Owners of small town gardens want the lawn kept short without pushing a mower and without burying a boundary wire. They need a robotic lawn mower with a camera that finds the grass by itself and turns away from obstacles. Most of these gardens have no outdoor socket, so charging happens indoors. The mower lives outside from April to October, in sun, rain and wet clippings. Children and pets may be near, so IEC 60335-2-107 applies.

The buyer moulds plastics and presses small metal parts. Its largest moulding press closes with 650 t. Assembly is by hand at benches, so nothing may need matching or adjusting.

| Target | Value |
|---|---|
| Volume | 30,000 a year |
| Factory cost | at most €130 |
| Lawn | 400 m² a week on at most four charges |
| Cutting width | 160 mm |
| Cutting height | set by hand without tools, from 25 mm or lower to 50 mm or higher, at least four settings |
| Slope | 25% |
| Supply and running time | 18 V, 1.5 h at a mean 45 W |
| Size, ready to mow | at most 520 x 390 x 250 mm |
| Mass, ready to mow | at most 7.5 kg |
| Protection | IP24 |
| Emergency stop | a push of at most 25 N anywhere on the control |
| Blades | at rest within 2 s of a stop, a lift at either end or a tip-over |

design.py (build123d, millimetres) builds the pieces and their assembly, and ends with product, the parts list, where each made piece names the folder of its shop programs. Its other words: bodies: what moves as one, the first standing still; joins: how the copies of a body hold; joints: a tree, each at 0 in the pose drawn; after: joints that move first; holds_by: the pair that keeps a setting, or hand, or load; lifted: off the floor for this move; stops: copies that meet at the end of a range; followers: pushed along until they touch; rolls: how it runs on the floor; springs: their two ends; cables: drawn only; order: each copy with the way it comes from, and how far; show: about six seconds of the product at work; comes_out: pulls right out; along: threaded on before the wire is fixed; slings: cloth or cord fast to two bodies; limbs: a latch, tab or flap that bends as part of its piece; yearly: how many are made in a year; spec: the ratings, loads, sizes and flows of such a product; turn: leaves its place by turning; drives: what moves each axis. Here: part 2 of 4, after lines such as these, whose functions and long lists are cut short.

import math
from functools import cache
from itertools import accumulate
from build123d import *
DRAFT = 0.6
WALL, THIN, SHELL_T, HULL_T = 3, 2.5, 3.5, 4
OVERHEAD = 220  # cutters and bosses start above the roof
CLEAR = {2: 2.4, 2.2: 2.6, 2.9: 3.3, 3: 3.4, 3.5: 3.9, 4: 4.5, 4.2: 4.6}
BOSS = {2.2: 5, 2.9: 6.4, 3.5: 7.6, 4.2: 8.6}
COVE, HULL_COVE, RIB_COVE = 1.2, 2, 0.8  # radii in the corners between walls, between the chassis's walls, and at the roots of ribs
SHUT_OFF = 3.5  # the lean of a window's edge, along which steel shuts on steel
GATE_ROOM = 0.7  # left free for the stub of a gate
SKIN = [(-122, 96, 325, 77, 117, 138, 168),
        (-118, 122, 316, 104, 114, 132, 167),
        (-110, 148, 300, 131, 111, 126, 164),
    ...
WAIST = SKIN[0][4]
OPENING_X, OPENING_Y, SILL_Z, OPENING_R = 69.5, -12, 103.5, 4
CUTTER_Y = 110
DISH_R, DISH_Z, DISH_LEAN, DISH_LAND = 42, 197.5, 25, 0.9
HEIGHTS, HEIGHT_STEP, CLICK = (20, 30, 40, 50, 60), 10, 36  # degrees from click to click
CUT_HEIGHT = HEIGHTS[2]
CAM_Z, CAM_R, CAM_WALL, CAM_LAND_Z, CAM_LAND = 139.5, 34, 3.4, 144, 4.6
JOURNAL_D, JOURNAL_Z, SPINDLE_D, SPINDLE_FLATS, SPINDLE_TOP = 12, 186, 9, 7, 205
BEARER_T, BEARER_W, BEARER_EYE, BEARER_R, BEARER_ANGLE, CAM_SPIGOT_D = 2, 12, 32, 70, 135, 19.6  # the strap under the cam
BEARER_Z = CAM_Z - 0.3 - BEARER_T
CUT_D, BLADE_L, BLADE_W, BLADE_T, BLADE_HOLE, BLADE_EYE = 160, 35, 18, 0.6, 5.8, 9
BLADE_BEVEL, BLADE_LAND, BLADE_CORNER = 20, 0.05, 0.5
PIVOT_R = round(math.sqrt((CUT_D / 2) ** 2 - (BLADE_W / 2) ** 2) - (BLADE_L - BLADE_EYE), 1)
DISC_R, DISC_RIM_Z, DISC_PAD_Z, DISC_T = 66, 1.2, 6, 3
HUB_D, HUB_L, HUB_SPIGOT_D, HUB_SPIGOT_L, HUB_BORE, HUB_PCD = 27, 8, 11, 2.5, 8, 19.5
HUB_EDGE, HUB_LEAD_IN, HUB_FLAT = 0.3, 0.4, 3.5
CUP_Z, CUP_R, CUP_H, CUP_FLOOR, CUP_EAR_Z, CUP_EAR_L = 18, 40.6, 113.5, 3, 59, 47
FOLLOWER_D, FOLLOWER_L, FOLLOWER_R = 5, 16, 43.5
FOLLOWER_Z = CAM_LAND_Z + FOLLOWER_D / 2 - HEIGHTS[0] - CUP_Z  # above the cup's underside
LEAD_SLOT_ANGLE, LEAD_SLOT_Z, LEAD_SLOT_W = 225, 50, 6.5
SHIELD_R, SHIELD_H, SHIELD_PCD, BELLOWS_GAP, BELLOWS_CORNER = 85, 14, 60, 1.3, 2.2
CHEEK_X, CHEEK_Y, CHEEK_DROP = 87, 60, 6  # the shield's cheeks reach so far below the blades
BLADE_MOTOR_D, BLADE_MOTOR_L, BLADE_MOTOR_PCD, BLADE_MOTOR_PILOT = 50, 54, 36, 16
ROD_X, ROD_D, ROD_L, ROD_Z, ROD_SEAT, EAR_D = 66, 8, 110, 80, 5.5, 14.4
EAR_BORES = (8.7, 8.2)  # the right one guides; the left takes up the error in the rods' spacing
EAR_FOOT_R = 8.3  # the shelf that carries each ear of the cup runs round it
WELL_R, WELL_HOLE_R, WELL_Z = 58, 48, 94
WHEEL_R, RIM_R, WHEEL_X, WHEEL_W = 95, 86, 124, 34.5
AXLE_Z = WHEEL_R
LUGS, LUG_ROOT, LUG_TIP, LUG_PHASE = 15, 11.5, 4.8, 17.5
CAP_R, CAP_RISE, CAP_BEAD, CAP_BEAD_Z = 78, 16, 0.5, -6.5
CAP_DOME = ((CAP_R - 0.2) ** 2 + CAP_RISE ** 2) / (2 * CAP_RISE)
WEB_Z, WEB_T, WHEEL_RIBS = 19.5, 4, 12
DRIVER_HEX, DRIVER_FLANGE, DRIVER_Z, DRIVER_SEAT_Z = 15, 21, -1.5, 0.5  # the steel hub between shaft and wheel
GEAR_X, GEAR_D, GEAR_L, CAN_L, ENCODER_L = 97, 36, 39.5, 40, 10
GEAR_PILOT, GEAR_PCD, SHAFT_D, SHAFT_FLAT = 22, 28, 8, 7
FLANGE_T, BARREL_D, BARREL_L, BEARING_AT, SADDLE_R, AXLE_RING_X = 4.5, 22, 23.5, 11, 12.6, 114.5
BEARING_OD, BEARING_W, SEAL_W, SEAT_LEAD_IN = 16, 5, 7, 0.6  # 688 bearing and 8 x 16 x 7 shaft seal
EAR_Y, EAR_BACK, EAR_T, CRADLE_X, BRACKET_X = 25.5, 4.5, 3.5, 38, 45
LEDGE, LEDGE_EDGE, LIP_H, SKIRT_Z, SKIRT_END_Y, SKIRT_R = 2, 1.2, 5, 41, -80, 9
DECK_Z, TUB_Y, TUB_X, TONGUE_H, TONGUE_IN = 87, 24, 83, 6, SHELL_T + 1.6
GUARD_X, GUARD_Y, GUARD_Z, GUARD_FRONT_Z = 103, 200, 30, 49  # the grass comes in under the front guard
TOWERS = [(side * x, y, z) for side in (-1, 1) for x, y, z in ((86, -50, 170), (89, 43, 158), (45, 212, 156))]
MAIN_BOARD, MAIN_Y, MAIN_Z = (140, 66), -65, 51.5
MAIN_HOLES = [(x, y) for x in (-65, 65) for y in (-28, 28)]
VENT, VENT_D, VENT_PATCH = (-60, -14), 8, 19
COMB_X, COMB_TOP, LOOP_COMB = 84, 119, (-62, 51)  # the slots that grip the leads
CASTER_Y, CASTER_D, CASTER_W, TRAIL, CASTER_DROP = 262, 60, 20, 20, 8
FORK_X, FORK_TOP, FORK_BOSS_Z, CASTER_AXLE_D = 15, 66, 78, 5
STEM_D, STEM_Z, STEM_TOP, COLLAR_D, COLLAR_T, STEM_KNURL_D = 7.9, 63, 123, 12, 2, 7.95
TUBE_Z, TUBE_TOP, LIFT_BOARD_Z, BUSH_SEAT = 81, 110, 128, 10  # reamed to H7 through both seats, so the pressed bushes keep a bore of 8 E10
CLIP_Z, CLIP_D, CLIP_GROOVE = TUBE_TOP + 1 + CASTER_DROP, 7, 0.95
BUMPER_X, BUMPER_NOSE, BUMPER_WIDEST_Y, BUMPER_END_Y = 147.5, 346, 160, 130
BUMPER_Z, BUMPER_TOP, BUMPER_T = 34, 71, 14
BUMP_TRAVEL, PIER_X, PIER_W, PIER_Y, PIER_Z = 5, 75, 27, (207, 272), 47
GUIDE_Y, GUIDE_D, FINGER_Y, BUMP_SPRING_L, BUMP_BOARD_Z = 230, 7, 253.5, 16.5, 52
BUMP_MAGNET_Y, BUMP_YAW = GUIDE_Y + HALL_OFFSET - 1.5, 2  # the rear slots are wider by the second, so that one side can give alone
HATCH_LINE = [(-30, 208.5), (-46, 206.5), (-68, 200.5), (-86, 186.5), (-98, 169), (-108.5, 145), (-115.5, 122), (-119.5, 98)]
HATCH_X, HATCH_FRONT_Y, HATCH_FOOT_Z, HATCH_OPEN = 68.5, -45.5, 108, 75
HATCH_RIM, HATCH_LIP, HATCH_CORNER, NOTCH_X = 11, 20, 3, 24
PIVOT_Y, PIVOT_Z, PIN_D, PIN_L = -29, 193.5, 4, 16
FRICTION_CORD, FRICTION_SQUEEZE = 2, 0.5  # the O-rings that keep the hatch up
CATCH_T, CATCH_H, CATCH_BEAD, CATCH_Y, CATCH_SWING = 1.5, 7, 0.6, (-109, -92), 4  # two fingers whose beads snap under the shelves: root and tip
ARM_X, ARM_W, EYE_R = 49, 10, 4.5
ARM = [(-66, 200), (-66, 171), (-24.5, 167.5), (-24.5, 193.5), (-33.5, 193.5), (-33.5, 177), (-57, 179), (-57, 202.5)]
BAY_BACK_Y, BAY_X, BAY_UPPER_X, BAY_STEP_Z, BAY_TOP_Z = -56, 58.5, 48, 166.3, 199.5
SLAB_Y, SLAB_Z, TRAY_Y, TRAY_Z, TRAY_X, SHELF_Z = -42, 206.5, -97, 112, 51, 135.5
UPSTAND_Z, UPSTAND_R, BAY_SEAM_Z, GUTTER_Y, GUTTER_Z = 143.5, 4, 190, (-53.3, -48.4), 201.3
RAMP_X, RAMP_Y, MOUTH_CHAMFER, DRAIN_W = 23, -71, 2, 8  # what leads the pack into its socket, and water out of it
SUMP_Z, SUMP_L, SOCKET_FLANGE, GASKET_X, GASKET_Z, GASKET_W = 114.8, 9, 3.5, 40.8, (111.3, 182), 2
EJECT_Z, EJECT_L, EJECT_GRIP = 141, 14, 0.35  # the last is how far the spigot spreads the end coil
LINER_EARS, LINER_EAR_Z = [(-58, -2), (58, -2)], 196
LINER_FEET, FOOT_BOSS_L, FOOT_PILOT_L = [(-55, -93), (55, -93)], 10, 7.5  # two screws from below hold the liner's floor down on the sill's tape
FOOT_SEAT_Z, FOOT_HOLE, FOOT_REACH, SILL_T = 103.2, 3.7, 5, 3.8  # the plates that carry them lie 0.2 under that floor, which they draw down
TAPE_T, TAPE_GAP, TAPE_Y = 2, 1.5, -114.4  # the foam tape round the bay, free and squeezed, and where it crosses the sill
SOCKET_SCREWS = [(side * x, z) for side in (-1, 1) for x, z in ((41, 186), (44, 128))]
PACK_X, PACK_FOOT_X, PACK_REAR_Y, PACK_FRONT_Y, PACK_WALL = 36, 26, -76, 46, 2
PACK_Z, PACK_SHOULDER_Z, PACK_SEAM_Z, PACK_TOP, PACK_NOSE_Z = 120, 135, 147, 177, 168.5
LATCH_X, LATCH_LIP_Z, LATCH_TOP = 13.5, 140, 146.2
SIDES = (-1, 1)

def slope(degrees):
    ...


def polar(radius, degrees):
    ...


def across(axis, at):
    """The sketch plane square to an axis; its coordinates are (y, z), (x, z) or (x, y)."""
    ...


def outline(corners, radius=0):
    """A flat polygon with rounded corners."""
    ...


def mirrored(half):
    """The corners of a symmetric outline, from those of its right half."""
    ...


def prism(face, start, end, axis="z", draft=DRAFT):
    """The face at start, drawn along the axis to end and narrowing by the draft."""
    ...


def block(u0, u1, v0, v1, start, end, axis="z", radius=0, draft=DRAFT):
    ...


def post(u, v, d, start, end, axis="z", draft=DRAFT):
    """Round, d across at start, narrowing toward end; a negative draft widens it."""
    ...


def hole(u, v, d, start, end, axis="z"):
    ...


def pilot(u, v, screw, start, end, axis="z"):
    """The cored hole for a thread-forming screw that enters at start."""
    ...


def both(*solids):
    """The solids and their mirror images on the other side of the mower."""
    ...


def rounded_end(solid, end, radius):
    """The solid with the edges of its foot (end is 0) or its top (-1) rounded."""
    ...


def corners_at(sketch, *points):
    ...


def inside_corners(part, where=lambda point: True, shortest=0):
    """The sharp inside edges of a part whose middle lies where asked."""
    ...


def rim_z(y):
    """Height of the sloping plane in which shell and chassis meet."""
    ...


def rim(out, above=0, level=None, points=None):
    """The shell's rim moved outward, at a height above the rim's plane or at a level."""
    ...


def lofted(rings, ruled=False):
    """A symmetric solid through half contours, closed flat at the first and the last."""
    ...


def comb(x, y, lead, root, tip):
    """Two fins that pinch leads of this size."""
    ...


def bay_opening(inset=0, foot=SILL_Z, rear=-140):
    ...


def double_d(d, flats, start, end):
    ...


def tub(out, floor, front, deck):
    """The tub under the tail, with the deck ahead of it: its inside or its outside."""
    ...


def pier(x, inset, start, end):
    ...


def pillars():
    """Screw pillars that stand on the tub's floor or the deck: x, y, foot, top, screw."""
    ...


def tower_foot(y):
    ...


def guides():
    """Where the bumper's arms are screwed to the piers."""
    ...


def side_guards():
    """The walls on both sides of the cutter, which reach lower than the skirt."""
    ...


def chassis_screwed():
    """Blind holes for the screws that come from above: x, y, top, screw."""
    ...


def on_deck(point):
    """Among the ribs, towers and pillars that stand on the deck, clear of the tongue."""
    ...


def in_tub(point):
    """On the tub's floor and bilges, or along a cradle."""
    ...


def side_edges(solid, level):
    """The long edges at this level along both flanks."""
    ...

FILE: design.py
def coved(bodies, level, radius):
    """Walls that hang from a ceiling, with round corners at their roots."""
    hung = block(-200, 200, -200, 400, level, level + 0.5, draft=0) + bodies
    return hung.fillet(radius, inside_corners(hung, lambda p: abs(p.Z - level) < 0.1)) & block(-200, 200, TUB_Y - 2, 400, 0, level, draft=0)


@cache
def chassis_above():
    """The chassis as its upper half of the mould sees it, solid down to the skirt's foot. Only the skirt and the lip show."""
    top = prism([(-150, 0), (400, 0), (400, DECK_Z), (230, DECK_Z), (229, rim_z(229) + TONGUE_H),
                 (TAPE_Y + 8, rim_z(TAPE_Y + 8) + TONGUE_H), (TAPE_Y + 6, rim_z(TAPE_Y + 6) + 3.4), (-150, rim_z(-150) + 3.4)], -200, 200, "x", 0)
    floor = SKIRT_Z + HULL_T
    hollow = tub(-TONGUE_IN - 0.2 - HULL_T, floor, TUB_Y - HULL_T, DECK_Z).solid()
    hollow = hollow.fillet(HULL_COVE, hollow.edges().filter_by(lambda e: abs(e.center().Z - floor) < 0.01 and e.center().Y < -95))
    hollow = hollow.fillet(COVE, side_edges(hollow, DECK_Z))
    with BuildPart() as chassis:
        add(lofted([rim(LEDGE - 0.8, level=SKIRT_Z), rim(LEDGE, -LEDGE_EDGE), rim(LEDGE - LEDGE_EDGE)], ruled=True))
        add(lofted([rim(-TONGUE_IN, -1), rim(-TONGUE_IN - 7.4, 20)], ruled=True) & top)  # the tongue that carries the seal
        add([*(pier(side * PIER_X, 1, SKIRT_Z + 1, BUMPER_Z - 0.2) for side in SIDES), *side_guards()])
        add(both(block(WAIST - 14, WAIST + LEDGE - 0.4, -SADDLE_R - WALL, SADDLE_R + WALL, rim_z(0) - 3, AXLE_Z)))  # saddles for the axle housings
        add([hollow, *(rounded_end(pier(side * PIER_X, WALL, DECK_Z + 1, PIER_Z + THIN), 0, COVE) for side in SIDES)], mode=Mode.SUBTRACT)
        add([*(post(x, y, 15.6, z, tower_foot(y) + 1, draft=-1) for x, y, z in TOWERS),
             *(post(x, y, BOSS[d] + 1, top, foot + 1, draft=-0.7) for x, y, foot, top, d in pillars()),
             post(0, EAR_Y, BOSS[3.5], AXLE_Z, DECK_Z - WALL - 7, draft=-DRAFT),
             *(post(x, MAIN_Y + y, BOSS[2.9], MAIN_Z, floor - 1, draft=-1) for x, y in MAIN_HOLES),
             *(post(x, y, BOSS[2.9], BUMP_BOARD_Z, PIER_Z + 1, draft=-1) for x, y in guides()),
             post(0, CUTTER_Y, 2 * (WELL_R + THIN), WELL_Z, DECK_Z - 1, draft=-3),
             *(post(side * ROD_X, CUTTER_Y, ROD_D + 5.4, WELL_Z + 2, DECK_Z - 1, draft=-1) for side in SIDES),
             post(0, CASTER_Y, 15.6, TUBE_TOP, DECK_Z - 1, draft=-DRAFT)])
        # cradles for the gear motors, and ribs across the deck
        add([block(side * CRADLE_X - 1.4, side * CRADLE_X + 1.4, -TUB_Y + 2, TUB_Y - 2, floor - 1, DECK_Z - 1) - hole(0, AXLE_Z, GEAR_D, -60, 60, "x") for side in SIDES])
        add([*(block(-half, half, y - 1.5, y + 1.5, DECK_Z - 1, DECK_Z + 12) for y, half in ((40, 100), (178, 116))),
             *(block(side * x - 1.5, side * x + 1.5, y0, y1, DECK_Z - 1, DECK_Z + 11) for side in SIDES for x, y0, y1 in ((30, 178, 290), (GUARD_X - 10, 76, 178))),
             block(-1.1, 1.1, CASTER_Y + 7, CASTER_Y + 34, DECK_Z - 1, DECK_Z + 12), block(-1.1, 1.1, CASTER_Y - 34, CASTER_Y - 7, DECK_Z - 1, DECK_Z + 12)])
        for where in (on_deck, in_tub):
            fillet(inside_corners(chassis.part, where), RIB_COVE)
        add([*comb(*LOOP_COMB, 5, DECK_Z - 1, COMB_TOP), *both(*comb(COMB_X, CUTTER_Y, 4, DECK_Z - 1, COMB_TOP))])
        add(chassis_top_holes(), mode=Mode.SUBTRACT)
    return chassis.part


def chassis_top_holes():
    nose_y, nose_z = SKIN[0][2:4]
    return [*both(hole(0, AXLE_Z, 2 * SADDLE_R, WAIST - 14, WAIST + LEDGE + 0.5, "x"), block(-SADDLE_R - 0.3, SADDLE_R + 0.3, WAIST - 14, WAIST + 2, 110, AXLE_Z).rotate(Axis.Z, -90)),
            *(pilot(x, y, d, top + 1, top - 11.5) for x, y, top, d in chassis_screwed()),
            *(pilot(x, MAIN_Y + y, 2.9, MAIN_Z + 1, SKIRT_Z + 1.5) for x, y in MAIN_HOLES),
            *(pilot(x, y, 2.9, BUMP_BOARD_Z + 1, PIER_Z - 3.5) for x, y in guides()),
            *(hole(side * ROD_X, CUTTER_Y, ROD_D - 0.06, ROD_Z, WELL_Z + 3) for side in SIDES),
            *(post(side * ROD_X, CUTTER_Y, ROD_D + 1.5, WELL_Z + 2.3, WELL_Z + 1, draft=35) for side in SIDES),
            hole(0, CASTER_Y, BUSH_SEAT, DECK_Z + 8, TUBE_TOP + 1), post(*VENT, VENT_D, SKIRT_Z + HULL_T + 1, SKIRT_Z - 0.3),
            block(-5.5, 5.5, nose_y - 2.7, nose_y + 5, nose_z + 1, nose_z - GATE_ROOM, draft=5)]  # under the shell's gate


@cache
def chassis_below():
    """The room under the chassis: inside the skirt, over the cutter and up the towers.."""
    ceiling, low = DECK_Z - HULL_T, BUMPER_Z - 2
    side_view = outline([(SKIRT_END_Y - 20, low), (400, low), (400, rim_z(400) - LIP_H), (SKIRT_END_Y + 1, rim_z(SKIRT_END_Y) - LIP_H), (SKIRT_END_Y, SKIRT_Z - 0.1), (SKIRT_END_Y - 20, SKIRT_Z - 0.1)])
    front = prism(side_view.fillet_2d(SKIRT_R, [side_view.vertices().sort_by_distance((SKIRT_END_Y, SKIRT_Z, 0))[0]]), -200, 200, "x", 0)
    guard = [*side_guards(), block(-GUARD_X, GUARD_X, GUARD_Y - 2.1, GUARD_Y + 2.1, DECK_Z, GUARD_FRONT_Z)]
    hanging = coved([*guard, *(pier(side * PIER_X, 0, DECK_Z, PIER_Z) for side in SIDES)], ceiling, COVE)
    skirt = lofted([rim(-1.5, level=low - 1), rim(-2.1, -WALL)], ruled=True).solid()
    vault = (lofted([rim(-TONGUE_IN - 1.4, -5), rim(-TONGUE_IN - 8.8, 16)], ruled=True) & block(-200, 200, 70, 400, 0, ceiling, draft=0)).solid()
    with BuildPart() as room:
        add(skirt.fillet(COVE, skirt.edges().filter_by(lambda e: e.length > 200 and e.center().Z > 60)))
        add(front & lofted([rim(LEDGE + 1, level=low - 1), rim(LEDGE + 2, -1)], ruled=True))
        add(vault.fillet(COVE, side_edges(vault, ceiling)))
        add([tub(-TONGUE_IN - 0.2, SKIRT_Z, TUB_Y, ceiling), hanging,
             *both(hole(0, AXLE_Z, 2 * (SADDLE_R + WALL), WAIST - 12, WAIST + LEDGE + 0.5, "x"))], mode=Mode.SUBTRACT)
        add([post(0, CASTER_Y, 15.6, TUBE_Z, DECK_Z, draft=-1), *(post(side * ROD_X, CUTTER_Y, ROD_D + 5, ROD_Z - THIN, DECK_Z, draft=-1) for side in SIDES),
             *(post(x, y, BOSS[d], top - 14, DECK_Z, draft=-1) for x, y, top, d in chassis_screwed() if y == EAR_Y),
             *(post(x, y, GUIDE_D - 0.2, BUMPER_Z - 1, PIER_Z + 1, draft=-0.5) for x, y in guides()),
             *(block(side * PIER_X - 3, side * PIER_X + 3, FINGER_Y - 3, FINGER_Y + 0.1, PIER_Z + 1, BUMPER_Z + WALL + 0.4) for side in SIDES)], mode=Mode.SUBTRACT)
        add([*(post(x, y, 9.6, z - WALL, tower_foot(y) - 4, draft=-1) for x, y, z in TOWERS), *(hole(x, y, CLEAR[4.2], z - WALL - 1, z + 0.3) for x, y, z in TOWERS),
             *(post(x, y, BOSS[d] - 3.4, top - 13.5, foot - 1, draft=-0.7) for x, y, foot, top, d in pillars()),
             *(pilot(x, y, 2.9, BUMPER_Z - 1, PIER_Z - 3.5) for x, y in guides()),
             rounded_end(post(0, CUTTER_Y, 2 * WELL_R, WELL_Z - THIN, ceiling - 3, draft=-3), -1, COVE), hole(0, CUTTER_Y, 2 * WELL_HOLE_R, WELL_Z - WALL, WELL_Z + 0.3),
             hole(0, CASTER_Y, BUSH_SEAT, TUBE_Z - 1, DECK_Z + 8)])
    return room.part


@cache
def make_chassis():
    with BuildPart() as chassis:
        add(chassis_above())
        add(chassis_below(), mode=Mode.SUBTRACT)
    return chassis.part


def make_body_seal(y0, y1, lean):
    """Foam cord, squeezed by about a third between the tongue and the shell's wall, which leans in so far over its height. Its ends climb the saddles to the axles' O-rings.."""
    shoulder = SADDLE_R + WALL
    ends = [(SADDLE_R + 0.45, AXLE_Z), (shoulder, AXLE_Z), (shoulder, rim_z(0) + 0.8), (shoulder + TAPE_T, rim_z(0) + 0.8), (shoulder + TAPE_T, AXLE_Z + TAPE_T), (SADDLE_R + 0.45, AXLE_Z + TAPE_T)]
    with BuildPart() as seal:
        add(lofted([rim(0.5 - SHELL_T, 0), rim(0.5 - lean - SHELL_T, 3)], ruled=True))
        add(lofted([rim(-TONGUE_IN - 0.3, -1), rim(-TONGUE_IN - 2.1, 4)], ruled=True), mode=Mode.SUBTRACT)
        add(block(-200, 200, y0, y1, 0, 150, draft=0), mode=Mode.INTERSECT)
        add(both(prism([(math.copysign(y, y1), z) for y, z in ends], WAIST - 4.6, WAIST - 1.4, "x", 0)))
    return seal.part


def bumper_plan(inset, end):
    """The area inside the bumper's outer face, moved in by inset, from y = end forward."""
    with BuildSketch() as plan:
        with Locations((0, BUMPER_WIDEST_Y)):
            Ellipse(BUMPER_X - inset, BUMPER_NOSE - BUMPER_WIDEST_Y - inset)
        split(bisect_by=Plane.XZ.offset(-end), keep=Keep.BOTTOM)
    return plan.face()


def bumper_band(outer, inner, end, radius, z0, z1):
    """A U-shaped band between two insets, with rounded ends, that narrows upward."""
    def at(z):
        lean = (z - z0) * slope(DRAFT)
        face = (bumper_plan(outer + lean, end + lean) - bumper_plan(inner - lean, end - 1)).face()
        return face.fillet_2d(radius, face.vertices().group_by(Axis.Y)[0]).moved(Location((0, 0, z))).outer_wire()

    return Solid.make_loft([at(z0), at(z1)], ruled=True)


def bumper_room():
    ribs = [block(-1, 1, 100, 220, BUMPER_TOP, BUMPER_Z + 6).rotate(Axis.Z, turn).moved(Location((0, BUMPER_WIDEST_Y))) for turn in range(-75, 76, 25)]
    return bumper_band(SHELL_T, BUMPER_T - SHELL_T, BUMPER_END_Y + SHELL_T, 1.5, BUMPER_Z, BUMPER_TOP - SHELL_T) - ribs


@cache
def make_bumper():
    plate = BUMPER_Z + WALL
    rail = PIER_Z - 0.3
    seat = FINGER_Y + BUMP_SPRING_L
    with BuildPart() as bumper:
        add(bumper_band(0, BUMPER_T, BUMPER_END_Y, 3.5, BUMPER_Z, BUMPER_TOP))
        fillet(bumper.edges().group_by(Axis.Z)[-1], 3)
        # two arms with rails, a spring trough and a magnet seat
        x0, x1 = PIER_X - PIER_W / 2 + 1, PIER_X + PIER_W / 2 - 1
        within = prism(bumper_plan(BUMPER_T - 2, BUMPER_END_Y), BUMPER_Z, BUMPER_TOP, draft=0)
        arm = block(x0, x1, PIER_Y[0] - 1, BUMPER_NOSE, BUMPER_Z, plate, radius=2)
        arm += [block(x - 1.1, x + 1.1, PIER_Y[0] + 3, BUMPER_NOSE - 3, plate, rail) for x in (x0 + 1.4, x1 - 1.4)]
        arm += [block(PIER_X + side * 4.7 - 1, PIER_X + side * 4.7 + 1, FINGER_Y + 1, seat + 1, plate, rail - 0.2) for side in SIDES]
        arm += [block(x0 + 1.4, x1 - 1.4, seat - 0.05, seat + 2.2, plate, rail - 0.1), post(PIER_X, BUMP_MAGNET_Y, 9.4, plate, rail - 0.5)]
        arm -= [hole(PIER_X, BUMP_MAGNET_Y, 5.91, rail - 3.5, rail), post(PIER_X, BUMP_MAGNET_Y, 4.6, rail, plate)]
        add(both(arm & within))
        with BuildSketch(Plane.XY.offset(BUMPER_Z)):
            for x, y in guides():
                with Locations((x, y + BUMP_TRAVEL / 2)):
                    RectangleRounded(GUIDE_D + 0.3 + (BUMP_YAW if y < GUIDE_Y else 0), GUIDE_D + BUMP_TRAVEL - 0.1, GUIDE_D / 2)
        extrude(amount=WALL, mode=Mode.SUBTRACT)
        add(bumper_room(), mode=Mode.SUBTRACT)
    return bumper.part


def lug_row(start, end, phase, grow=0):
    """One row of lugs between two heights on the wheel's axis; with a negative grow, the pockets in them."""
    root, tip = LUG_ROOT / 2 + grow * 1.2, LUG_TIP / 2 + grow * 0.6
    corners = [(RIM_R - 1, -root - 0.2), (WHEEL_R, -tip), (WHEEL_R, tip), (RIM_R - 1, root + 0.2)] if not grow else [(RIM_R - 0.5, -root), (WHEEL_R + grow * 1.3, -tip), (WHEEL_R + grow * 1.3, tip), (RIM_R - 0.5, root)]
    lug = prism(outline(corners), start, end)
    if not grow:
        lug = lug.fillet(0.7, [e for e in lug.edges() if e.center().X > WHEEL_R - 1 and abs(e.center().Z - start) > 1])
    return [lug.rotate(Axis.Z, phase + k * 360 / LUGS) for k in range(LUGS)]


def make_drive_wheel():
    """z runs outward from the wheel's inner face."""
    mid, web = WHEEL_W / 2, WEB_Z + WEB_T
    bead = WHEEL_W + CAP_BEAD_Z
    with BuildPart() as wheel:
        with BuildSketch(Plane.XZ):
            Polygon((RIM_R - 0.2, 0), (RIM_R, mid), (RIM_R - 0.2, WHEEL_W), (CAP_R + 0.2, WHEEL_W), (CAP_R + 0.05, bead + 0.75), (CAP_R + 0.65, bead + 0.7), (CAP_R + 0.65, bead - 1.6),
                    (CAP_R + 0.1, bead - 2.4), (CAP_R, web), (0, web), (0, DRIVER_SEAT_Z), (11, DRIVER_SEAT_Z), (11.3, WEB_Z), (CAP_R + 2.1, WEB_Z), (CAP_R + 2.3, WHEEL_W - WALL),
                    (RIM_R - 3.9, WHEEL_W - WALL), (RIM_R - 3.5, 0), align=None)
        revolve(axis=Axis.Z)
        add([*lug_row(mid, WHEEL_W, 0), *lug_row(mid, 0, 180 / LUGS)])
        # pockets in the lugs, ribs, the socket for the hub, and three holes through which the cap is pushed off
        add([*lug_row(0, mid - THIN, 180 / LUGS, -2.1), *(p - post(0, 0, 2 * RIM_R + 0.1, mid - 1, WHEEL_W, draft=-0.7) for p in lug_row(mid, WHEEL_W - THIN, 0, -2.1))], mode=Mode.SUBTRACT)
        rib = block(10, RIM_R - 2, -1.6, 1.6, WHEEL_W - 2, 1) - hole(0, 0, 2 * CAP_R + 2.4, WEB_Z + 1, WHEEL_W)
        add([rib.rotate(Axis.Z, k * 360 / WHEEL_RIBS) for k in range(WHEEL_RIBS)])
        add([prism(hexagon(DRIVER_HEX + 0.15), 0, web, draft=0), prism(hexagon(DRIVER_HEX + 1.2), DRIVER_SEAT_Z, DRIVER_SEAT_Z + 1, draft=30),
             *(hole(*polar(CAP_R - 8, 180 / WHEEL_RIBS + 120 * k), 6, WEB_Z - 1, web + 1) for k in range(3))], mode=Mode.SUBTRACT)
    return wheel.part


def hexagon(flats):
    return outline([polar(flats / math.sqrt(3), 30 + 60 * k) for k in range(6)])


def flatted_bore(start, end):
    return hole(0, 0, SHAFT_D + 0.06, start, end) - block(SHAFT_FLAT - SHAFT_D / 2 + 0.03, 5, -5, 5, start, end, draft=0)


def make_wheel_hub():
    """Takes the torque from the shaft's flat into the wheel's hexagon."""
    with BuildPart() as hub:
        add(hole(0, 0, DRIVER_FLANGE, DRIVER_Z, DRIVER_SEAT_Z))
        add(prism(hexagon(DRIVER_HEX), DRIVER_SEAT_Z, WEB_Z + WEB_T, draft=0))
        add(flatted_bore(DRIVER_Z, WEB_Z + WEB_T), mode=Mode.SUBTRACT)
    return hub.part


def make_wheel_cap():
    """z runs outward from the wheel's outer face."""
    edge = CAP_R - 0.2
    dome, bead = CAP_DOME, CAP_BEAD_Z
    foot = WEB_Z + WEB_T - WHEEL_W
    spring = (edge - 2.8, CAP_RISE - dome + math.sqrt((dome - SHELL_T) ** 2 - (edge - 2.8) ** 2))  # where the dome's inside begins
    with BuildPart() as cap:
        with BuildSketch(Plane.XZ):
            with BuildLine():
                RadiusArc((0, CAP_RISE), (edge, 0), dome)
                Polyline((edge, 0), (edge + 0.15, bead + 0.65), (edge + 0.2 + CAP_BEAD, bead + 0.6), (edge + 0.2 + CAP_BEAD, bead), (edge, bead - 2), (edge - 0.4, foot), (edge - 2.6, foot), spring)
                RadiusArc(spring, (0, CAP_RISE - SHELL_T), SHELL_T - dome)
                Line((0, CAP_RISE - SHELL_T), (0, CAP_RISE))
            make_face()
        revolve(axis=Axis.Z)
        split(bisect_by=Plane.YZ.offset(CAP_R), keep=Keep.BOTTOM)  # a flat on the bead sinks the gate
    return cap.part


def gear_screws():
    return [polar(GEAR_PCD / 2, 45 + 90 * k) for k in range(4)]


def axle_ear():
    return block(GEAR_D / 2 + 0.6, EAR_Y + 5, DECK_Z - AXLE_Z, DECK_Z - AXLE_Z + EAR_T, 0, -EAR_BACK - 5.5)


def make_axle_housing():
    """z runs outward from the gearbox's face, y up.."""
    seat = DECK_Z - AXLE_Z
    with BuildPart() as housing:
        add([post(0, 0, GEAR_D + 2, 0, FLANGE_T), block(-EAR_Y - 5, EAR_Y + 5, seat, 3, 0, FLANGE_T - 1, radius=1), post(0, 0, BARREL_D + 0.45, 0, BARREL_L, draft=0.75)])
        add(both(axle_ear()))
        add([hole(0, 0, GEAR_PILOT + 0.1, 0, 2.6), post(0, 0, 13.4, 0, BEARING_AT, draft=-1), hole(0, 0, BEARING_OD, BEARING_AT, BARREL_L),
             post(0, 0, BEARING_OD + 2 * SEAT_LEAD_IN, BARREL_L, BARREL_L - 1.5, draft=30), *(hole(x, y, CLEAR[3], 0, FLANGE_T) for x, y in gear_screws()),
             *(hole(side * EAR_Y, -EAR_BACK, CLEAR[3.5], seat - 1, seat + EAR_T + 1, "y") for side in SIDES)], mode=Mode.SUBTRACT)
    return housing.part


def make_motor_bracket():
    """A ribbed half pipe that holds both gear motors down."""
    r, crown = GEAR_D / 2, PACK_Z - THIN - 0.9 - AXLE_Z
    with BuildPart() as bracket:
        add(hole(0, 0, GEAR_D + 2 * THIN, -BRACKET_X, BRACKET_X, "x") & block(-BRACKET_X, BRACKET_X, -40, 40, 0, 30))
        add(block(-BRACKET_X, BRACKET_X, -EAR_Y - 5, EAR_Y + 5, 0, WALL, radius=4))
        rib = prism(mirrored([(EAR_Y + 4, WALL - 1), (r, crown)]), -BRACKET_X, BRACKET_X, "x", 0)
        add([rib & block(x - 1.1, x + 1.1, -40, 40, 0, 30) for x in (-CRADLE_X, -12, 12, CRADLE_X)])
        fillet(inside_corners(bracket.part), RIB_COVE)
        add([hole(0, 0, GEAR_D, -60, 60, "x"), *(hole(0, side * EAR_Y, CLEAR[3.5], 0, WALL) for side in SIDES)], mode=Mode.SUBTRACT)
    return bracket.part


def fork_room():
    return block(-FORK_X + 3.4, FORK_X - 3.4, -50, 30, 10, FORK_TOP - WALL)


def make_caster_fork():
    """About the stem's axis, with z from the lawn.."""
    axle = CASTER_D / 2
    side = [(-TRAIL - 9, FORK_TOP), (-TRAIL - 8, axle - 3), (-TRAIL - 4, axle - 8), (-TRAIL + 5, axle - 8), (11, FORK_TOP - 12), (11.3, FORK_TOP)]
    with BuildPart() as fork:
        add(prism(side, -FORK_X, FORK_X, "x", 0) & block(-FORK_X, FORK_X, -50, 30, FORK_TOP, 10))
        add(fork_room(), mode=Mode.SUBTRACT)
        add(post(0, 0, 15, FORK_TOP, FORK_BOSS_Z, draft=1))
        gusset = prism([(-TRAIL - 6, FORK_TOP), (0, FORK_TOP), (0, FORK_BOSS_Z - 1), (-7, FORK_BOSS_Z - 1)], -2, 2, "x", 0)
        add(gusset & block(-1.3, 1.3, -40, 10, FORK_TOP, FORK_BOSS_Z))
        add([hole(0, 0, STEM_D, FORK_TOP - WALL, FORK_BOSS_Z), post(0, 0, STEM_D + 1, FORK_BOSS_Z, FORK_BOSS_Z - 1.2, draft=35),
             hole(-TRAIL, axle, CASTER_AXLE_D - 0.06, -FORK_X, FORK_X, "x")], mode=Mode.SUBTRACT)
    return fork.part


def make_caster_wheel():
    r, w = CASTER_D / 2, CASTER_W / 2
    with BuildPart() as wheel:
        with BuildSketch(Plane.XZ):
            with BuildLine():
                ThreePointArc((r - 1.8, -w), (r, 0), (r - 1.8, w))
                half = [(r - 3.6, w), (r - 3.8, 1.5), (5.7, 1.5), (5.4, w + 1), (CASTER_AXLE_D / 2 + 0.6, w + 1), (CASTER_AXLE_D / 2 + 0.2, w + 0.5)]
                Polyline((r - 1.8, w), *half, (CASTER_AXLE_D / 2 + 0.09, 0), *((u, -v) for u, v in half[::-1]), (r - 1.8, -w))
            make_face()
        revolve(axis=Axis.Z)
    return wheel.part


def make_caster_stem():
    """Knurled below its collar, grooved for a DIN 6799 clip 7.."""
    r, collar, clip, top = STEM_D / 2, FORK_BOSS_Z - STEM_Z, CLIP_Z - STEM_Z, STEM_TOP - STEM_Z
    with BuildPart() as stem:
        with BuildSketch(Plane.XZ):
            Polygon((0, 0.5), (r - 0.5, 0.5), (STEM_KNURL_D / 2, 1.3), (STEM_KNURL_D / 2, collar), (COLLAR_D / 2, collar), (COLLAR_D / 2, collar + COLLAR_T), (r, collar + COLLAR_T),
                    (r, clip), (CLIP_D / 2, clip), (CLIP_D / 2, clip + CLIP_GROOVE), (r, clip + CLIP_GROOVE), (r, top - 0.5), (r - 0.5, top), (0, top), align=None)
        revolve(axis=Axis.Z)
    return stem.part


def make_height_cam():
    """Two opposed stairs of five lands on a floor, round a spindle."""
    mean = CAM_R - CAM_WALL / 2
    land0, shoulder, top = CAM_LAND_Z - CAM_Z, JOURNAL_Z - 0.3 - CAM_Z, SPINDLE_TOP - CAM_Z
    high = land0 + HEIGHTS[-1] - HEIGHTS[0]
    reach = mean * slope(CLICK / 2)  # from a ramp's middle to a land's
    run = reach - CAM_LAND / 2
    with BuildPart() as cam:
        with BuildSketch(Plane.XZ) as profile:
            Polygon((CAM_SPIGOT_D / 2, 0), (CAM_R - 0.8, 0), (CAM_R, 0.8), (CAM_R - 0.45, high), (CAM_R - CAM_WALL + 0.45, high), (CAM_R - CAM_WALL, THIN), (10.4, THIN), (9, shoulder), (JOURNAL_D / 2, shoulder),
                    (JOURNAL_D / 2 - 0.11, DISH_Z - CAM_Z - 0.8), (JOURNAL_D / 2 - 0.5, DISH_Z - CAM_Z - 0.2), (0, DISH_Z - CAM_Z - 0.2), (0, shoulder + 6), (3, shoulder + 6),
                    (3.2, shoulder - THIN), (6.6, shoulder - THIN), (7.9, -BEARER_T), (CAM_SPIGOT_D / 2 - 0.5, -BEARER_T), (CAM_SPIGOT_D / 2, 0.8 - BEARER_T), align=None)
            fillet(corners_at(profile, (CAM_R - CAM_WALL, THIN), (10.4, THIN), (6.6, shoulder - THIN), (3, shoulder + 6)), COVE)
            fillet(corners_at(profile, (CAM_SPIGOT_D / 2, 0), (JOURNAL_D / 2, shoulder)), 0.5)
        revolve(axis=Axis.Z)
        for half in (90, 270):
            for k in range(len(HEIGHTS) - 1):
                low = land0 + k * HEIGHT_STEP
                back = -reach - (4 if not k else 0.5)
                ramp = prism([(back, low), (-run, low), (run, low + HEIGHT_STEP), (reach, low + HEIGHT_STEP), (reach, high + 1), (back - 0.8, high + 1)], CAM_R - 12, CAM_R + 2, "x", 0)
                add(ramp.rotate(Axis.Z, half + (k - 1.5) * CLICK), mode=Mode.SUBTRACT)
        add(double_d(SPINDLE_D, SPINDLE_FLATS, DISH_Z - CAM_Z - 1, top))
        add(pilot(0, 0, 2.9, top, top - 11.5), mode=Mode.SUBTRACT)
    return cam.part


def bearer_outline():
    """A strap with an eye in its middle: the corners, and the radius at each."""
    w, eye, end = BEARER_W / 2, BEARER_EYE / 2, BEARER_R + BEARER_W / 2
    quarter = [(eye / 2, eye, 8), (eye + 2, w, 4), (end, w, 4)]
    half = [*quarter, *((x, -y, r) for x, y, r in quarter[::-1])]
    return [*half, *((-x, -y, r) for x, y, r in half)]


def make_cam_bearer():
    """Crosses the cup through two slots, and keeps the cam upright and at its height, with the cutter on it, while the knob is off.."""
    with BuildPart() as bearer:
        with BuildSketch() as plan:
            Polygon(*(corner[:2] for corner in bearer_outline()[::-1]), align=None)
            for x, y, radius in bearer_outline():
                fillet(plan.vertices().sort_by_distance((x, y, 0))[0], radius)
            Circle(CAM_SPIGOT_D / 2 + 0.4, mode=Mode.SUBTRACT)
            with Locations((-BEARER_R, 0), (BEARER_R, 0)):
                Circle(CLEAR[3.5] / 2, mode=Mode.SUBTRACT)
        extrude(amount=BEARER_T)
    return bearer.part


def motor_screws():
    return [polar(BLADE_MOTOR_PCD / 2, 45 + 90 * k) for k in range(4)]


def shield_screws():
    return [polar(SHIELD_PCD / 2, 90 + 120 * k) for k in range(3)]


def cup_bore(start, end):
    return post(0, 0, 2 * CUP_R - 5.8 + 2 * (start - CUP_H) * slope(DRAFT), start, end)


def cup_slots():
    """For the motor's lead, and for the cam's bearer."""
    half, sill = BEARER_W / 2 + 1.5, BEARER_Z - 1 - HEIGHTS[-1] - CUP_Z
    lead = LEAD_SLOT_W / 2 + (CUP_H - LEAD_SLOT_Z) * slope(SHUT_OFF)
    return [block(28, 52, -lead, lead, CUP_H, LEAD_SLOT_Z, draft=SHUT_OFF).rotate(Axis.Z, LEAD_SLOT_ANGLE), *(block(30, 50, -half, half, CUP_H, sill).rotate(Axis.Z, BEARER_ANGLE + turn) for turn in (0, 180))]

def make_motor_cup():
    ear_top, shelf_top = CUP_EAR_Z + CUP_EAR_L, CUP_EAR_Z + WALL
    with BuildPart() as cup:
        add([post(0, 0, 2 * CUP_R, CUP_EAR_Z, 0), post(0, 0, 2 * CUP_R, CUP_EAR_Z, CUP_H)])
        add(both(post(ROD_X, 0, EAR_D, CUP_EAR_Z, ear_top), block(CUP_R - 2, ROD_X - 4.5, -1.6, 1.6, CUP_EAR_Z, ear_top - 1), post(ROD_X, 0, 2 * EAR_FOOT_R, CUP_EAR_Z, shelf_top),
                 prism([(CUP_R - 6, -14), (ROD_X, -EAR_FOOT_R), (ROD_X, EAR_FOOT_R), (CUP_R - 6, 14)], CUP_EAR_Z, shelf_top)))
        fillet(inside_corners(cup.part, lambda p: shelf_top - 0.1 < p.Z < ear_top - 2), RIB_COVE)
        add([post(0, FOLLOWER_Z, 9.6, side * (CUP_R - 2.5), side * FOLLOWER_R, "y", 2) for side in SIDES])
        add([rounded_end(cup_bore(CUP_H, CUP_FLOOR), 0, COVE), *cup_slots()], mode=Mode.SUBTRACT)
        add([post(x, y, BOSS[3.5], CUP_FLOOR, 11) for x, y in shield_screws()])
        fillet(inside_corners(cup.part, lambda p: p.Z < CUP_FLOOR + 0.1 or abs(p.Y) > CUP_R - 2 and abs(p.Z - FOLLOWER_Z) < 6, 20), RIB_COVE)
        add([*(hole(side * ROD_X, 0, d, CUP_EAR_Z, ear_top) for side, d in zip(SIDES, EAR_BORES)), *both(post(ROD_X, 0, ROD_D + 1.5, CUP_EAR_Z, CUP_EAR_Z + 1.4, draft=35)),
             hole(0, FOLLOWER_Z, FOLLOWER_D - 0.05, -FOLLOWER_R, FOLLOWER_R, "y"), hole(0, 0, BLADE_MOTOR_PILOT + 0.1, 0, CUP_FLOOR),
             *(hole(x, y, CLEAR[3], 0, CUP_FLOOR) for x, y in motor_screws()), *(pilot(x, y, 3.5, 0, 11) for x, y in shield_screws())], mode=Mode.SUBTRACT)
    return cup.part


def make_blade_shield():
    """z from the cup's underside.."""
    seat, low = SHIELD_PCD / 2 + 4.5, -BELLOWS_GAP
    with BuildPart() as shield:
        with BuildSketch(Plane.XZ) as profile:
            Polygon((22, 0), (seat, 0), (seat + 0.5, low), (SHIELD_R - 8, low), (SHIELD_R - 0.3, low - 6), (SHIELD_R, -SHIELD_H), (SHIELD_R - THIN, -SHIELD_H),
                    (SHIELD_R - 2.8, low - 7.3), (SHIELD_R - 9, low - THIN), (22, low - THIN), align=None)
            fillet(corners_at(profile, (SHIELD_R - 2.8, low - 7.3), (SHIELD_R - 9, low - THIN)), COVE)
            fillet(corners_at(profile, (SHIELD_R - 0.3, low - 6), (SHIELD_R - 8, low)), COVE + THIN)
        revolve(axis=Axis.Z)
        # a cheek on each side closes the way to the blades at every height; it runs along the cut and bends no grass
        add(block(-CHEEK_X, CHEEK_X, -CHEEK_Y, CHEEK_Y, -SHIELD_H, THIN - SHIELD_H) - hole(0, 0, 2 * SHIELD_R - THIN, -SHIELD_H, 0))
        foot = -CUP_Z - CHEEK_DROP
        side_view = prism(mirrored([(CHEEK_Y, -SHIELD_H), (CHEEK_Y - 6, foot)]), 0, CHEEK_X + 1, "x", 0)
        add(both(block(CHEEK_X - THIN, CHEEK_X, -CHEEK_Y, CHEEK_Y, -SHIELD_H, foot) & side_view))
        fillet(inside_corners(shield.part, lambda p: p.Z < THIN - SHIELD_H + 0.1, 20), COVE)
        with Locations(*shield_screws()):
            Hole(CLEAR[3.5] / 2)
    return shield.part


def bellows_line():
    """The outer line of the bellows as drawn, from the cup's underside up to the deck: radius, z."""
    under = WELL_Z - THIN - CUT_HEIGHT - CUP_Z
    crest, root = WELL_R - 1.2, CUP_R + 3.8
    folds = [((crest, root)[k % 2], 2.4 + k * (under - 3.6) / 6) for k in range(7)]
    return [(root + 0.5, -BELLOWS_GAP), *folds, (crest, under)], under


def make_bellows():
    """50 Shore A. Its foot is clamped under the cup."""
    line, under = bellows_line()
    neck, lip = WELL_HOLE_R + 0.3, under + THIN
    inner = [(r - BELLOWS_CORNER, z) for r, z in line[1:-1]]
    with BuildPart() as bellows:
        with BuildSketch(Plane.XZ):
            Polygon((SHIELD_PCD / 2 + 5.5, -BELLOWS_GAP), *line, (neck, under), (neck, lip), (neck + 2.2, lip), (neck, lip + 1.6), (neck - 2.1, lip + 1.6), (neck - 2.1, under - 1.2),
                    *inner[::-1], (CUP_R + 5.5, 0.2), (SHIELD_PCD / 2 + 5.5, 0.2), align=None)
        revolve(axis=Axis.Z)
    return bellows.part


def hub_screws():
    return [polar(HUB_PCD / 2, 30 + 120 * k) for k in range(3)]


def pivots():
    return [(*polar(PIVOT_R, 90 + 120 * k), 90 + 120 * k) for k in range(3)]


def make_disc_hub():
    """A set screw holds it in the notch of the motor's shaft."""
    with BuildPart() as hub:
        with BuildSketch(Plane.XZ):
            Polygon((HUB_BORE / 2, -HUB_SPIGOT_L), (HUB_SPIGOT_D / 2 - HUB_EDGE, -HUB_SPIGOT_L), (HUB_SPIGOT_D / 2, HUB_EDGE - HUB_SPIGOT_L), (HUB_SPIGOT_D / 2, 0),
                    (HUB_D / 2 - HUB_EDGE, 0), (HUB_D / 2, HUB_EDGE), (HUB_D / 2, HUB_L - HUB_EDGE), (HUB_D / 2 - HUB_EDGE, HUB_L), (HUB_BORE / 2 + HUB_LEAD_IN, HUB_L), (HUB_BORE / 2, HUB_L - HUB_LEAD_IN), align=None)
        revolve(axis=Axis.Z)
        with Locations(*hub_screws()):
            Hole(2)  # M4
        add(hole(0, HUB_L / 2, 4, 0, HUB_D / 2, "y"), mode=Mode.SUBTRACT)  # M4
    return hub.part


def make_blade_disc():
    """z from the blades' underside.."""
    with BuildPart() as disc:
        with BuildSketch(Plane.XZ):
            under = [(HUB_SPIGOT_D / 2 + 0.05, DISC_PAD_Z), (17, DISC_PAD_Z), (36, DISC_RIM_Z), (DISC_R, DISC_RIM_Z)]
            Polygon(*under, (DISC_R - 0.1, DISC_RIM_Z + 6), (DISC_R - 2.4, DISC_RIM_Z + 6), (DISC_R - 2.6, DISC_RIM_Z + DISC_T), *((r, z + DISC_T) for r, z in under[-2::-1]), align=None)
        revolve(axis=Axis.Z)
        add([post(x, y, 10.6, DISC_RIM_Z + 1, DISC_RIM_Z + 7, draft=2) for x, y, _ in pivots()])
        with Locations(*((x, y) for x, y, _ in pivots())):
            Hole(2.5)  # for heat-set inserts M4
        with Locations(*hub_screws()):
            Hole(CLEAR[4] / 2)
        with PolarLocations(46, 3, 30):
            Hole(4)  # to pin the disc while blades are changed
    return disc.part


def make_blade():
    """Ground along both long edges."""
    w, land = BLADE_W / 2, BLADE_LAND
    bevel = (BLADE_T - land) / slope(BLADE_BEVEL)
    with BuildPart() as blade:
        with BuildSketch():
            with Locations((BLADE_L / 2 - BLADE_EYE, 0)):
                RectangleRounded(BLADE_L, BLADE_W, BLADE_CORNER)
            Circle(BLADE_HOLE / 2, mode=Mode.SUBTRACT)
        extrude(amount=BLADE_T)
        add([prism([(side * w, land), (side * w, BLADE_T), (side * (w - bevel), BLADE_T)], -BLADE_L, BLADE_L, "x", 0) for side in SIDES], mode=Mode.SUBTRACT)
    return blade.part


def hatch_line(depth):
    """The shut hatch's section line, depth under its outer face."""
    points = [Vector(*p) for p in HATCH_LINE]
    ways = [(points[min(k + 1, len(points) - 1)] - points[max(k - 1, 0)]).normalized() for k in range(len(points))]
    return [p + Vector(-w.Y, w.X) * depth for p, w in zip(points, ways)]


def within_hatch(depth):
    """The side view of all that lies deeper than depth under the shut hatch."""
    line = hatch_line(depth)
    corners = [line[-1], Vector(line[-1].X, 80), Vector(80, 80), Vector(80, line[0].Y + 3), line[0]]
    return Face(Wire([Edge.make_spline(line, parameters=list(range(len(line)))), *(Edge.make_line(a, b) for a, b in zip(corners, corners[1:]))]))


def swung(y, z, degrees):
    """Where a point of the shut hatch lies when it is opened so far."""
    point = Vector(y - PIVOT_Y, z - PIVOT_Z).rotate(Axis.Z, -degrees)
    return PIVOT_Y + point.X, PIVOT_Z + point.Y


def arm_lean(solid):
    """The arms lean a little, as draft for the core."""
    return solid.rotate(Axis((ARM_X, ARM[0][0], 0), (0, 0, 1)), -DRAFT)


def eye_x():
    """The inner face of an arm at its pin."""
    return ARM_X + (PIVOT_Y - ARM[0][0]) * slope(DRAFT)


def shelf_edge():
    """The lower inner edge of the right shelf at its rear end: x, z."""
    lean = (BAY_BACK_Y + 1 - TRAY_Y) * slope(DRAFT)
    return PACK_X + 1 + lean, SHELF_Z - 2.8 + lean


def hatch_catch():
    """The right finger. Its bead is pushed aside by the upstand and springs out under the shelf."""
    (x, z), (root, tip) = shelf_edge(), CATCH_Y
    face, crest = x - 0.15, x + CATCH_BEAD + 0.15
    section = [(face - CATCH_T - 0.2, z + 0.6 - CATCH_H), (face, z + 0.6 - CATCH_H), (face, z - 3.4), (crest, z - 1.2), (crest, z - 0.65), (face, z + 0.25), (face, z + 0.6), (face - CATCH_T - 0.2, z + 0.6)]
    lead_in = prism([(face - 0.6, tip + 0.5), (crest + 0.3, tip - 2.4), (crest + 0.3, tip + 0.5)], z - 10, z + 2, draft=0)
    return prism(section, root - 5, tip, "y", 0.5) - lead_in


def hatch_corner():
    """What rounds the hatch's lower right corner."""
    x, z = HATCH_X - HATCH_CORNER + 0.2, HATCH_FOOT_Z + HATCH_CORNER
    return block(x, HATCH_X + 1, HATCH_FOOT_Z - 1, z, -125, -100, "y", draft=0) - hole(x, z, 2 * HATCH_CORNER, -126, -99, "y")


def finger_notch():
    return block(-NOTCH_X, NOTCH_X, HATCH_FOOT_Z - 5, HATCH_FOOT_Z + 6.5, -125, -107.5, "y", 2, 2)


@cache
def make_hatch():
    """Drawn shut."""
    rim_top = BAY_STEP_Z + 0.7
    lip_y = HATCH_LINE[-1][0] + 1.5
    with BuildPart() as hatch:
        add(prism(within_hatch(0), -HATCH_X, HATCH_X, "x", 0) & block(-80, 80, -140, HATCH_FRONT_Y, HATCH_FOOT_Z, OVERHEAD, draft=0))
        sections = [across("x", x) * within_hatch(depth) for x, depth in ((-HATCH_X - 1, THIN - 0.2), (1 - ARM_X, THIN), (ARM_X - 1, THIN), (HATCH_X + 1, THIN - 0.2))]
        add(Solid.make_loft([s.outer_wire() for s in sections], ruled=True), mode=Mode.SUBTRACT)
        # side rims, the lower lip with slots for the bay's walls, and the finger notch
        deep = prism(within_hatch(1), -80, 80, "x", 0)
        rims = [block(HATCH_X - 2.7, HATCH_X + 2, HATCH_FOOT_Z - 2, rim_top, -125, -70, "y") & block(0, HATCH_X, -140, 0, HATCH_FOOT_Z + 0.3, OVERHEAD, draft=0)]
        add(both(*((r & deep) - prism(within_hatch(HATCH_RIM), -80, 80, "x", 0) for r in rims)))
        lip = mirrored([(HATCH_X, -125), (HATCH_X, lip_y + HATCH_RIM), (BAY_X + 1, lip_y + HATCH_RIM), (BAY_X + 0.8, lip_y + 2), (BAY_X - 3.3, lip_y + 2), (BAY_X - 3.5, lip_y + HATCH_RIM), (TRAY_X - 2, lip_y + HATCH_LIP)])
        add(prism(lip, 100, 120, draft=0) & block(-80, 80, HATCH_FOOT_Z - 0.1, HATCH_FOOT_Z + 2.7, -125, -90, "y") & deep)
        add(block(-NOTCH_X - THIN, NOTCH_X + THIN, HATCH_FOOT_Z + 1, HATCH_FOOT_Z + 9.2, -125, -105, "y", 0, 1) & deep)
        add([finger_notch(), *both(hatch_corner())], mode=Mode.SUBTRACT)
        add(both(hatch_catch() & deep))
        # gooseneck arms of channel section
        face = outline(ARM)
        face = face.fillet_2d(3, [v for v in face.vertices() if v.Y < 185])
        arm = prism(face, ARM_X, ARM_X + ARM_W, "x") + post(PIVOT_Y, PIVOT_Z, 2 * EYE_R + 0.4, ARM_X, ARM_X + ARM_W, "x")
        groove = [(-63.8, 198.6), (-63.8, 173), (-26.7, 169.9), (-26.7, 187), (-31.3, 187), (-31.3, 174.6), (-59.2, 177), (-59.2, 200.3)]
        arm -= prism(groove, ARM_X + ARM_W, ARM_X + THIN, "x")
        add(both(arm_lean(arm) & deep))
        add(hole(PIVOT_Y, PIVOT_Z, PIN_D - 0.08, -HATCH_X, HATCH_X, "x"), mode=Mode.SUBTRACT)
    return hatch.part


def bay_void():
    """The bay, open to the rear."""
    inner, upper = BAY_X - THIN + 0.3, BAY_UPPER_X - THIN + 0.3
    return prism(mirrored([(inner, SILL_Z + 2.5), (inner, BAY_STEP_Z - 2.2), (upper, BAY_STEP_Z - 2.2), (upper, BAY_TOP_Z - 1.9)]), -122, BAY_BACK_Y, "y")


def under_tray():
    """Hollow under the tray's floor, open to the front.."""
    front, rear, floor = BAY_BACK_Y + 6, TRAY_Y + THIN, SILL_Z + 2.2
    hollow = prism(mirrored([(TRAY_X + 0.3, floor), (TRAY_X + 0.3, TRAY_Z + 2), (TRAY_X - 4, TRAY_Z - 2.1)]), front, rear, "y")
    return hollow + block(-TRAY_X - 0.1, TRAY_X + 0.1, SILL_Z - 6, floor + 3.6, front, rear, "y", draft=SHUT_OFF)


def side_channel():
    """What the right slide forms: the rain channel, the arm's pocket, the hollow beside the tray, the pin's eye, the ear's slot and half of the roof's gutter."""
    (ear_x, ear_y), edge = LINER_EARS[1], OPENING_X - 0.3
    lower = [(-135, SILL_Z + 2.6), (BAY_BACK_Y, SILL_Z + 2.6), (BAY_BACK_Y, BAY_STEP_Z + 5), (-135, BAY_STEP_Z + 5)]
    upper = [(-135, BAY_STEP_Z - 0.2), (OPENING_Y - 3, BAY_STEP_Z - 0.2), (OPENING_Y - 3, SLAB_Z - 2), (SLAB_Y, SLAB_Z - 2.3), (SLAB_Y, OVERHEAD), (-135, OVERHEAD)]
    dam = block(-81, -78.8, BAY_STEP_Z - 2, 181, BAY_UPPER_X - 1, BAY_X, "x")
    foot = block(TRAY_Y, LINER_FEET[1][1] + BOSS[2.9] / 2, SILL_Z, SILL_Z + FOOT_BOSS_L, TRAY_X, BAY_X + 2, "x")  # the boss for a screw from below
    # the open arm meets this stop
    (y0, z0), (y1, z1) = (swung(y, 177 + (-33.5 - y) * 2 / 23.5 - 0.02, HATCH_OPEN) for y in (-37, -43))
    stop = prism([(y0, z0), (SLAB_Y + THIN, z0), (SLAB_Y + THIN, SLAB_Z - 1), (SLAB_Y, SLAB_Z - 1), (y1, z1)], BAY_UPPER_X - 1, ARM_X + ARM_W, "x")
    return [prism(lower, edge + 1, BAY_X, "x"), prism(upper, edge + 1, BAY_UPPER_X, "x") - dam - stop,
            block(TRAY_Y + THIN, BAY_BACK_Y - 1, SILL_Z + 3, SHELF_Z - 3.2, BAY_X + 1, TRAY_X + THIN, "x") - foot,
            hole(PIVOT_Y, PIVOT_Z, PIN_D + 0.2, BAY_UPPER_X + 1, BAY_UPPER_X - THIN - 0.3, "x"),
            hole(PIVOT_Y, PIVOT_Z, PIN_D + 2 * FRICTION_CORD + 0.6, BAY_UPPER_X + 1, eye_x() - FRICTION_CORD + FRICTION_SQUEEZE, "x"),
            block(ear_y - 1.75, ear_y + 1.75, LINER_EAR_Z - 6, LINER_EAR_Z + 2, edge + 1, ear_x - 1.75, "x"),
            block(*GUTTER_Y, BAY_TOP_Z - 0.8, OVERHEAD, edge + 1, 0, "x")]


def foot_pilots():
    """Blind, so that no water gets in by them.."""
    return [pilot(x, y, 2.9, FOOT_SEAT_Z, FOOT_SEAT_Z + FOOT_PILOT_L) for x, y in LINER_FEET]


@cache
def make_bay_liner():
    edge, front = OPENING_X - 0.3, BAY_BACK_Y + THIN
    wall, pocket_y = BAY_UPPER_X - THIN, OPENING_Y - 0.3
    with BuildPart() as liner:
        add(prism([(-122, SILL_Z + 0.2), (front, SILL_Z - 0.5), (front, BAY_TOP_Z - THIN), (SLAB_Y + THIN, BAY_TOP_Z - 2.2), (SLAB_Y + THIN, SLAB_Z - 2.6), (pocket_y, SLAB_Z - 1.6),
                   (pocket_y, SLAB_Z + 1), (SLAB_Y, SLAB_Z), (SLAB_Y, BAY_TOP_Z + 0.2), (-122, BAY_TOP_Z - 0.7)], -edge, edge, "x", 0))
        pocket = prism([(wall - 0.2, BAY_STEP_Z - 3), (edge + 2, BAY_STEP_Z - 3), (edge + 2, SLAB_Z - 0.3), (wall - 0.2, SLAB_Z - 0.3)], front - 1, pocket_y, "y")
        pocket &= prism([(-60, 150), (0, 150), (0, 210), (SLAB_Y, 210), (SLAB_Y, BAY_TOP_Z), (-60, BAY_TOP_Z - 1)], 0, edge, "x", 0)
        ear_x, ear_y = LINER_EARS[1]
        add(both(pocket, block(ear_x - 7, ear_x + 7, LINER_EAR_Z - 3.2, LINER_EAR_Z + 0.1, pocket_y - 1, ear_y + 6, "y")))
        add(block(-BAY_UPPER_X - 0.5, BAY_UPPER_X + 0.5, BAY_TOP_Z - 1, GUTTER_Z, SLAB_Y + 1, GUTTER_Y[0] - 2.2, "y"))  # rain from the hatch's front gap leaves sideways by a gutter in this
        coring = block(0.3 - wall, wall - 0.3, BAY_TOP_Z - 5, GUTTER_Z - 2.3, SLAB_Y + THIN + 0.1, GUTTER_Y[1] + 2.2, "y")
        add([bay_void(), coring, *both(*side_channel())], mode=Mode.SUBTRACT)
        add(both(prism([(OPENING_X - TAPE_GAP - 0.1, SILL_Z - 10), (80, SILL_Z - 10), (80, SILL_Z + 110), (OPENING_X - TAPE_GAP + 110 * slope(DRAFT), SILL_Z + 110)], -140, 20, "y", 0)), mode=Mode.SUBTRACT)
        # the walls' edges follow the hatch; the floor runs out over the sill
        beyond = block(-80, 80, -140, -58, SILL_Z + 2.9, OVERHEAD, draft=0) - prism(within_hatch(THIN + 0.1), -90, 90, "x", 0)
        add([beyond, block(-80, 80, -140, -118.5, 90, 120, draft=0), block(-80, 80, -140, -113.3, SILL_Z + 2.9, 113, draft=0)], mode=Mode.SUBTRACT)
        # the tray, with a shelf and an upstand on each side
        guide = PACK_X + 1
        tray = mirrored([(BAY_X - 1.5, SILL_Z + 1.5), (BAY_X - 1.5, SHELF_Z + 0.4), (guide + 3.2, SHELF_Z + 0.4), (guide + 3.2, UPSTAND_Z), (guide, UPSTAND_Z),
                         (guide, SHELF_Z - 2.8), (TRAY_X, SHELF_Z - 2.8), (TRAY_X, TRAY_Z + 5), (TRAY_X - 5, TRAY_Z + 0.4)])
        rounding = block(TRAY_Y - 1, TRAY_Y + UPSTAND_R, UPSTAND_Z - UPSTAND_R - 0.4, UPSTAND_Z, -45, 45, "x", draft=0) - hole(TRAY_Y + UPSTAND_R - 0.1, UPSTAND_Z - UPSTAND_R - 0.3, 2 * UPSTAND_R, -46, 46, "x")
        add(prism(tray, BAY_BACK_Y + 1, TRAY_Y, "y") - rounding)
        # two ramps under the pack lift its nose to the sill
        ramp = prism([(RAMP_Y, TRAY_Z - 1), (RAMP_Y, TRAY_Z), (BAY_BACK_Y, PACK_Z - 0.1), (BAY_BACK_Y + 1, PACK_Z - 0.1), (BAY_BACK_Y + 1, TRAY_Z - 1)], 0, 40, "x", 0)
        add(both(block(RAMP_X - 1.2, RAMP_X + 1.2, TRAY_Z - 2, PACK_Z + 1, BAY_BACK_Y + 1, RAMP_Y, "y") & ramp))
        # the pack's window with its lead-in, the sump's drain, and the seam across the back wall
        mouth = guide + 0.3
        lead_in = block(-mouth - MOUTH_CHAMFER, mouth + MOUTH_CHAMFER, UPSTAND_Z, PACK_TOP + 1.5 + MOUTH_CHAMFER, BAY_BACK_Y, BAY_BACK_Y + MOUTH_CHAMFER, "y", draft=45)
        add([under_tray(), *both(side_channel()[2]), block(-mouth, mouth, PACK_Z - 0.1, PACK_TOP + 1.5, BAY_BACK_Y - 0.5, front + 0.3, "y", draft=0), lead_in,
             block(-DRAIN_W / 2, DRAIN_W / 2, SUMP_Z, SUMP_Z + 1.5, BAY_BACK_Y - 0.5, front + 0.3, "y", draft=0),
             block(-wall, wall, BAY_SEAM_Z - 0.5, BAY_SEAM_Z + 0.5, BAY_BACK_Y - 0.1, BAY_BACK_Y + 0.6, "y", draft=15),
             *(hole(x, z, CLEAR[2.9], BAY_BACK_Y - 0.5, front + 0.3, "y") for x, z in SOCKET_SCREWS)], mode=Mode.SUBTRACT)
        add(foot_pilots(), mode=Mode.SUBTRACT)
    return liner.part


def make_bay_seal():
    """Foam tape in the shell's opening: across the sill, up both cheeks and along the top. The liner's edge squeezes it.."""
    sill, back, front, top = SILL_Z + 0.1 - TAPE_GAP, BAY_BACK_Y + THIN, OPENING_Y - 0.3, SLAB_Z + 0.5
    side = [(TAPE_Y, SILL_Z), (back, SILL_Z), (back, BAY_STEP_Z - 2.7), (front, BAY_STEP_Z - 2.7), (front, top), (front - THIN, top), (front - THIN, BAY_STEP_Z - 0.2),
            (BAY_BACK_Y, BAY_STEP_Z - 0.2), (BAY_BACK_Y, SILL_Z + THIN), (TAPE_Y, SILL_Z + THIN)]
    with BuildPart() as seal:
        add(prism(side, -80, 80, "x", 0) - bay_opening(TAPE_T, SILL_Z - 1))
        add(block(-80, 80, front + TAPE_GAP - TAPE_T, 0, top - THIN, top, draft=0))
        add(bay_opening(), mode=Mode.INTERSECT)
        add(block(0.1 - OPENING_X, OPENING_X - 0.1, TAPE_Y, TAPE_Y + THIN, sill, sill + TAPE_T, draft=0))
    return seal.part


def socket_room():
    front = BAY_BACK_Y + THIN
    rails = [block(x - 1.7, x + 1.7, PACK_Z - 3, PACK_SHOULDER_Z - 0.1, PACK_FRONT_Y + 2, front - 1, "y", draft=0.5) for x in (-PACK_FOOT_X - 3, PACK_FOOT_X + 3)]
    gate_room = block(-4, 4, PACK_SEAM_Z - 3, PACK_SEAM_Z + 3, PACK_FRONT_Y, PACK_FRONT_Y + GATE_ROOM, "y", draft=5)  # for the gates on the pack's nose
    return block(-PACK_X - 1.4, PACK_X + 1.4, PACK_Z - 1, PACK_TOP + 1.5, front, PACK_FRONT_Y + 0.3, "y", draft=0.5) + gate_room - rails


def socket_notch(grow=0):
    """The sump that takes the latch's hook; it drains into the bay."""
    front = BAY_BACK_Y + THIN
    return block(-LATCH_X - 1 - grow, LATCH_X + 1 + grow, SUMP_Z - grow, PACK_Z + 1, front, front + SUMP_L + grow, "y")


def gasket_ring(grow, start, end):
    """The ring round the pack's window and the sump, grown on both sides."""
    def frame(inset):
        return block(inset - GASKET_X, GASKET_X - inset, GASKET_Z[0] + inset, GASKET_Z[1] - inset, start, end, "y", 4 - inset, 0)

    return frame(-grow) - frame(GASKET_W + grow)


def gasket_groove():
    front = BAY_BACK_Y + THIN
    return gasket_ring(0.1, front, front + 0.7 * GASKET_W)


def make_socket_seal():
    """Foam tape in the socket's flange, squeezed by 30% against the liner.."""
    floor = BAY_BACK_Y + THIN + 0.7 * GASKET_W
    with BuildPart() as seal:
        add(gasket_ring(0, floor - GASKET_W, floor))
    return seal.part


def eject_pocket(grow=0):
    """The closed pocket for the spring that throws the pack out."""
    return post(0, EJECT_Z, SPRINGS["eject"][0] + 1.2 + 2 * grow, PACK_FRONT_Y + grow, PACK_FRONT_Y + EJECT_L + grow, "y")
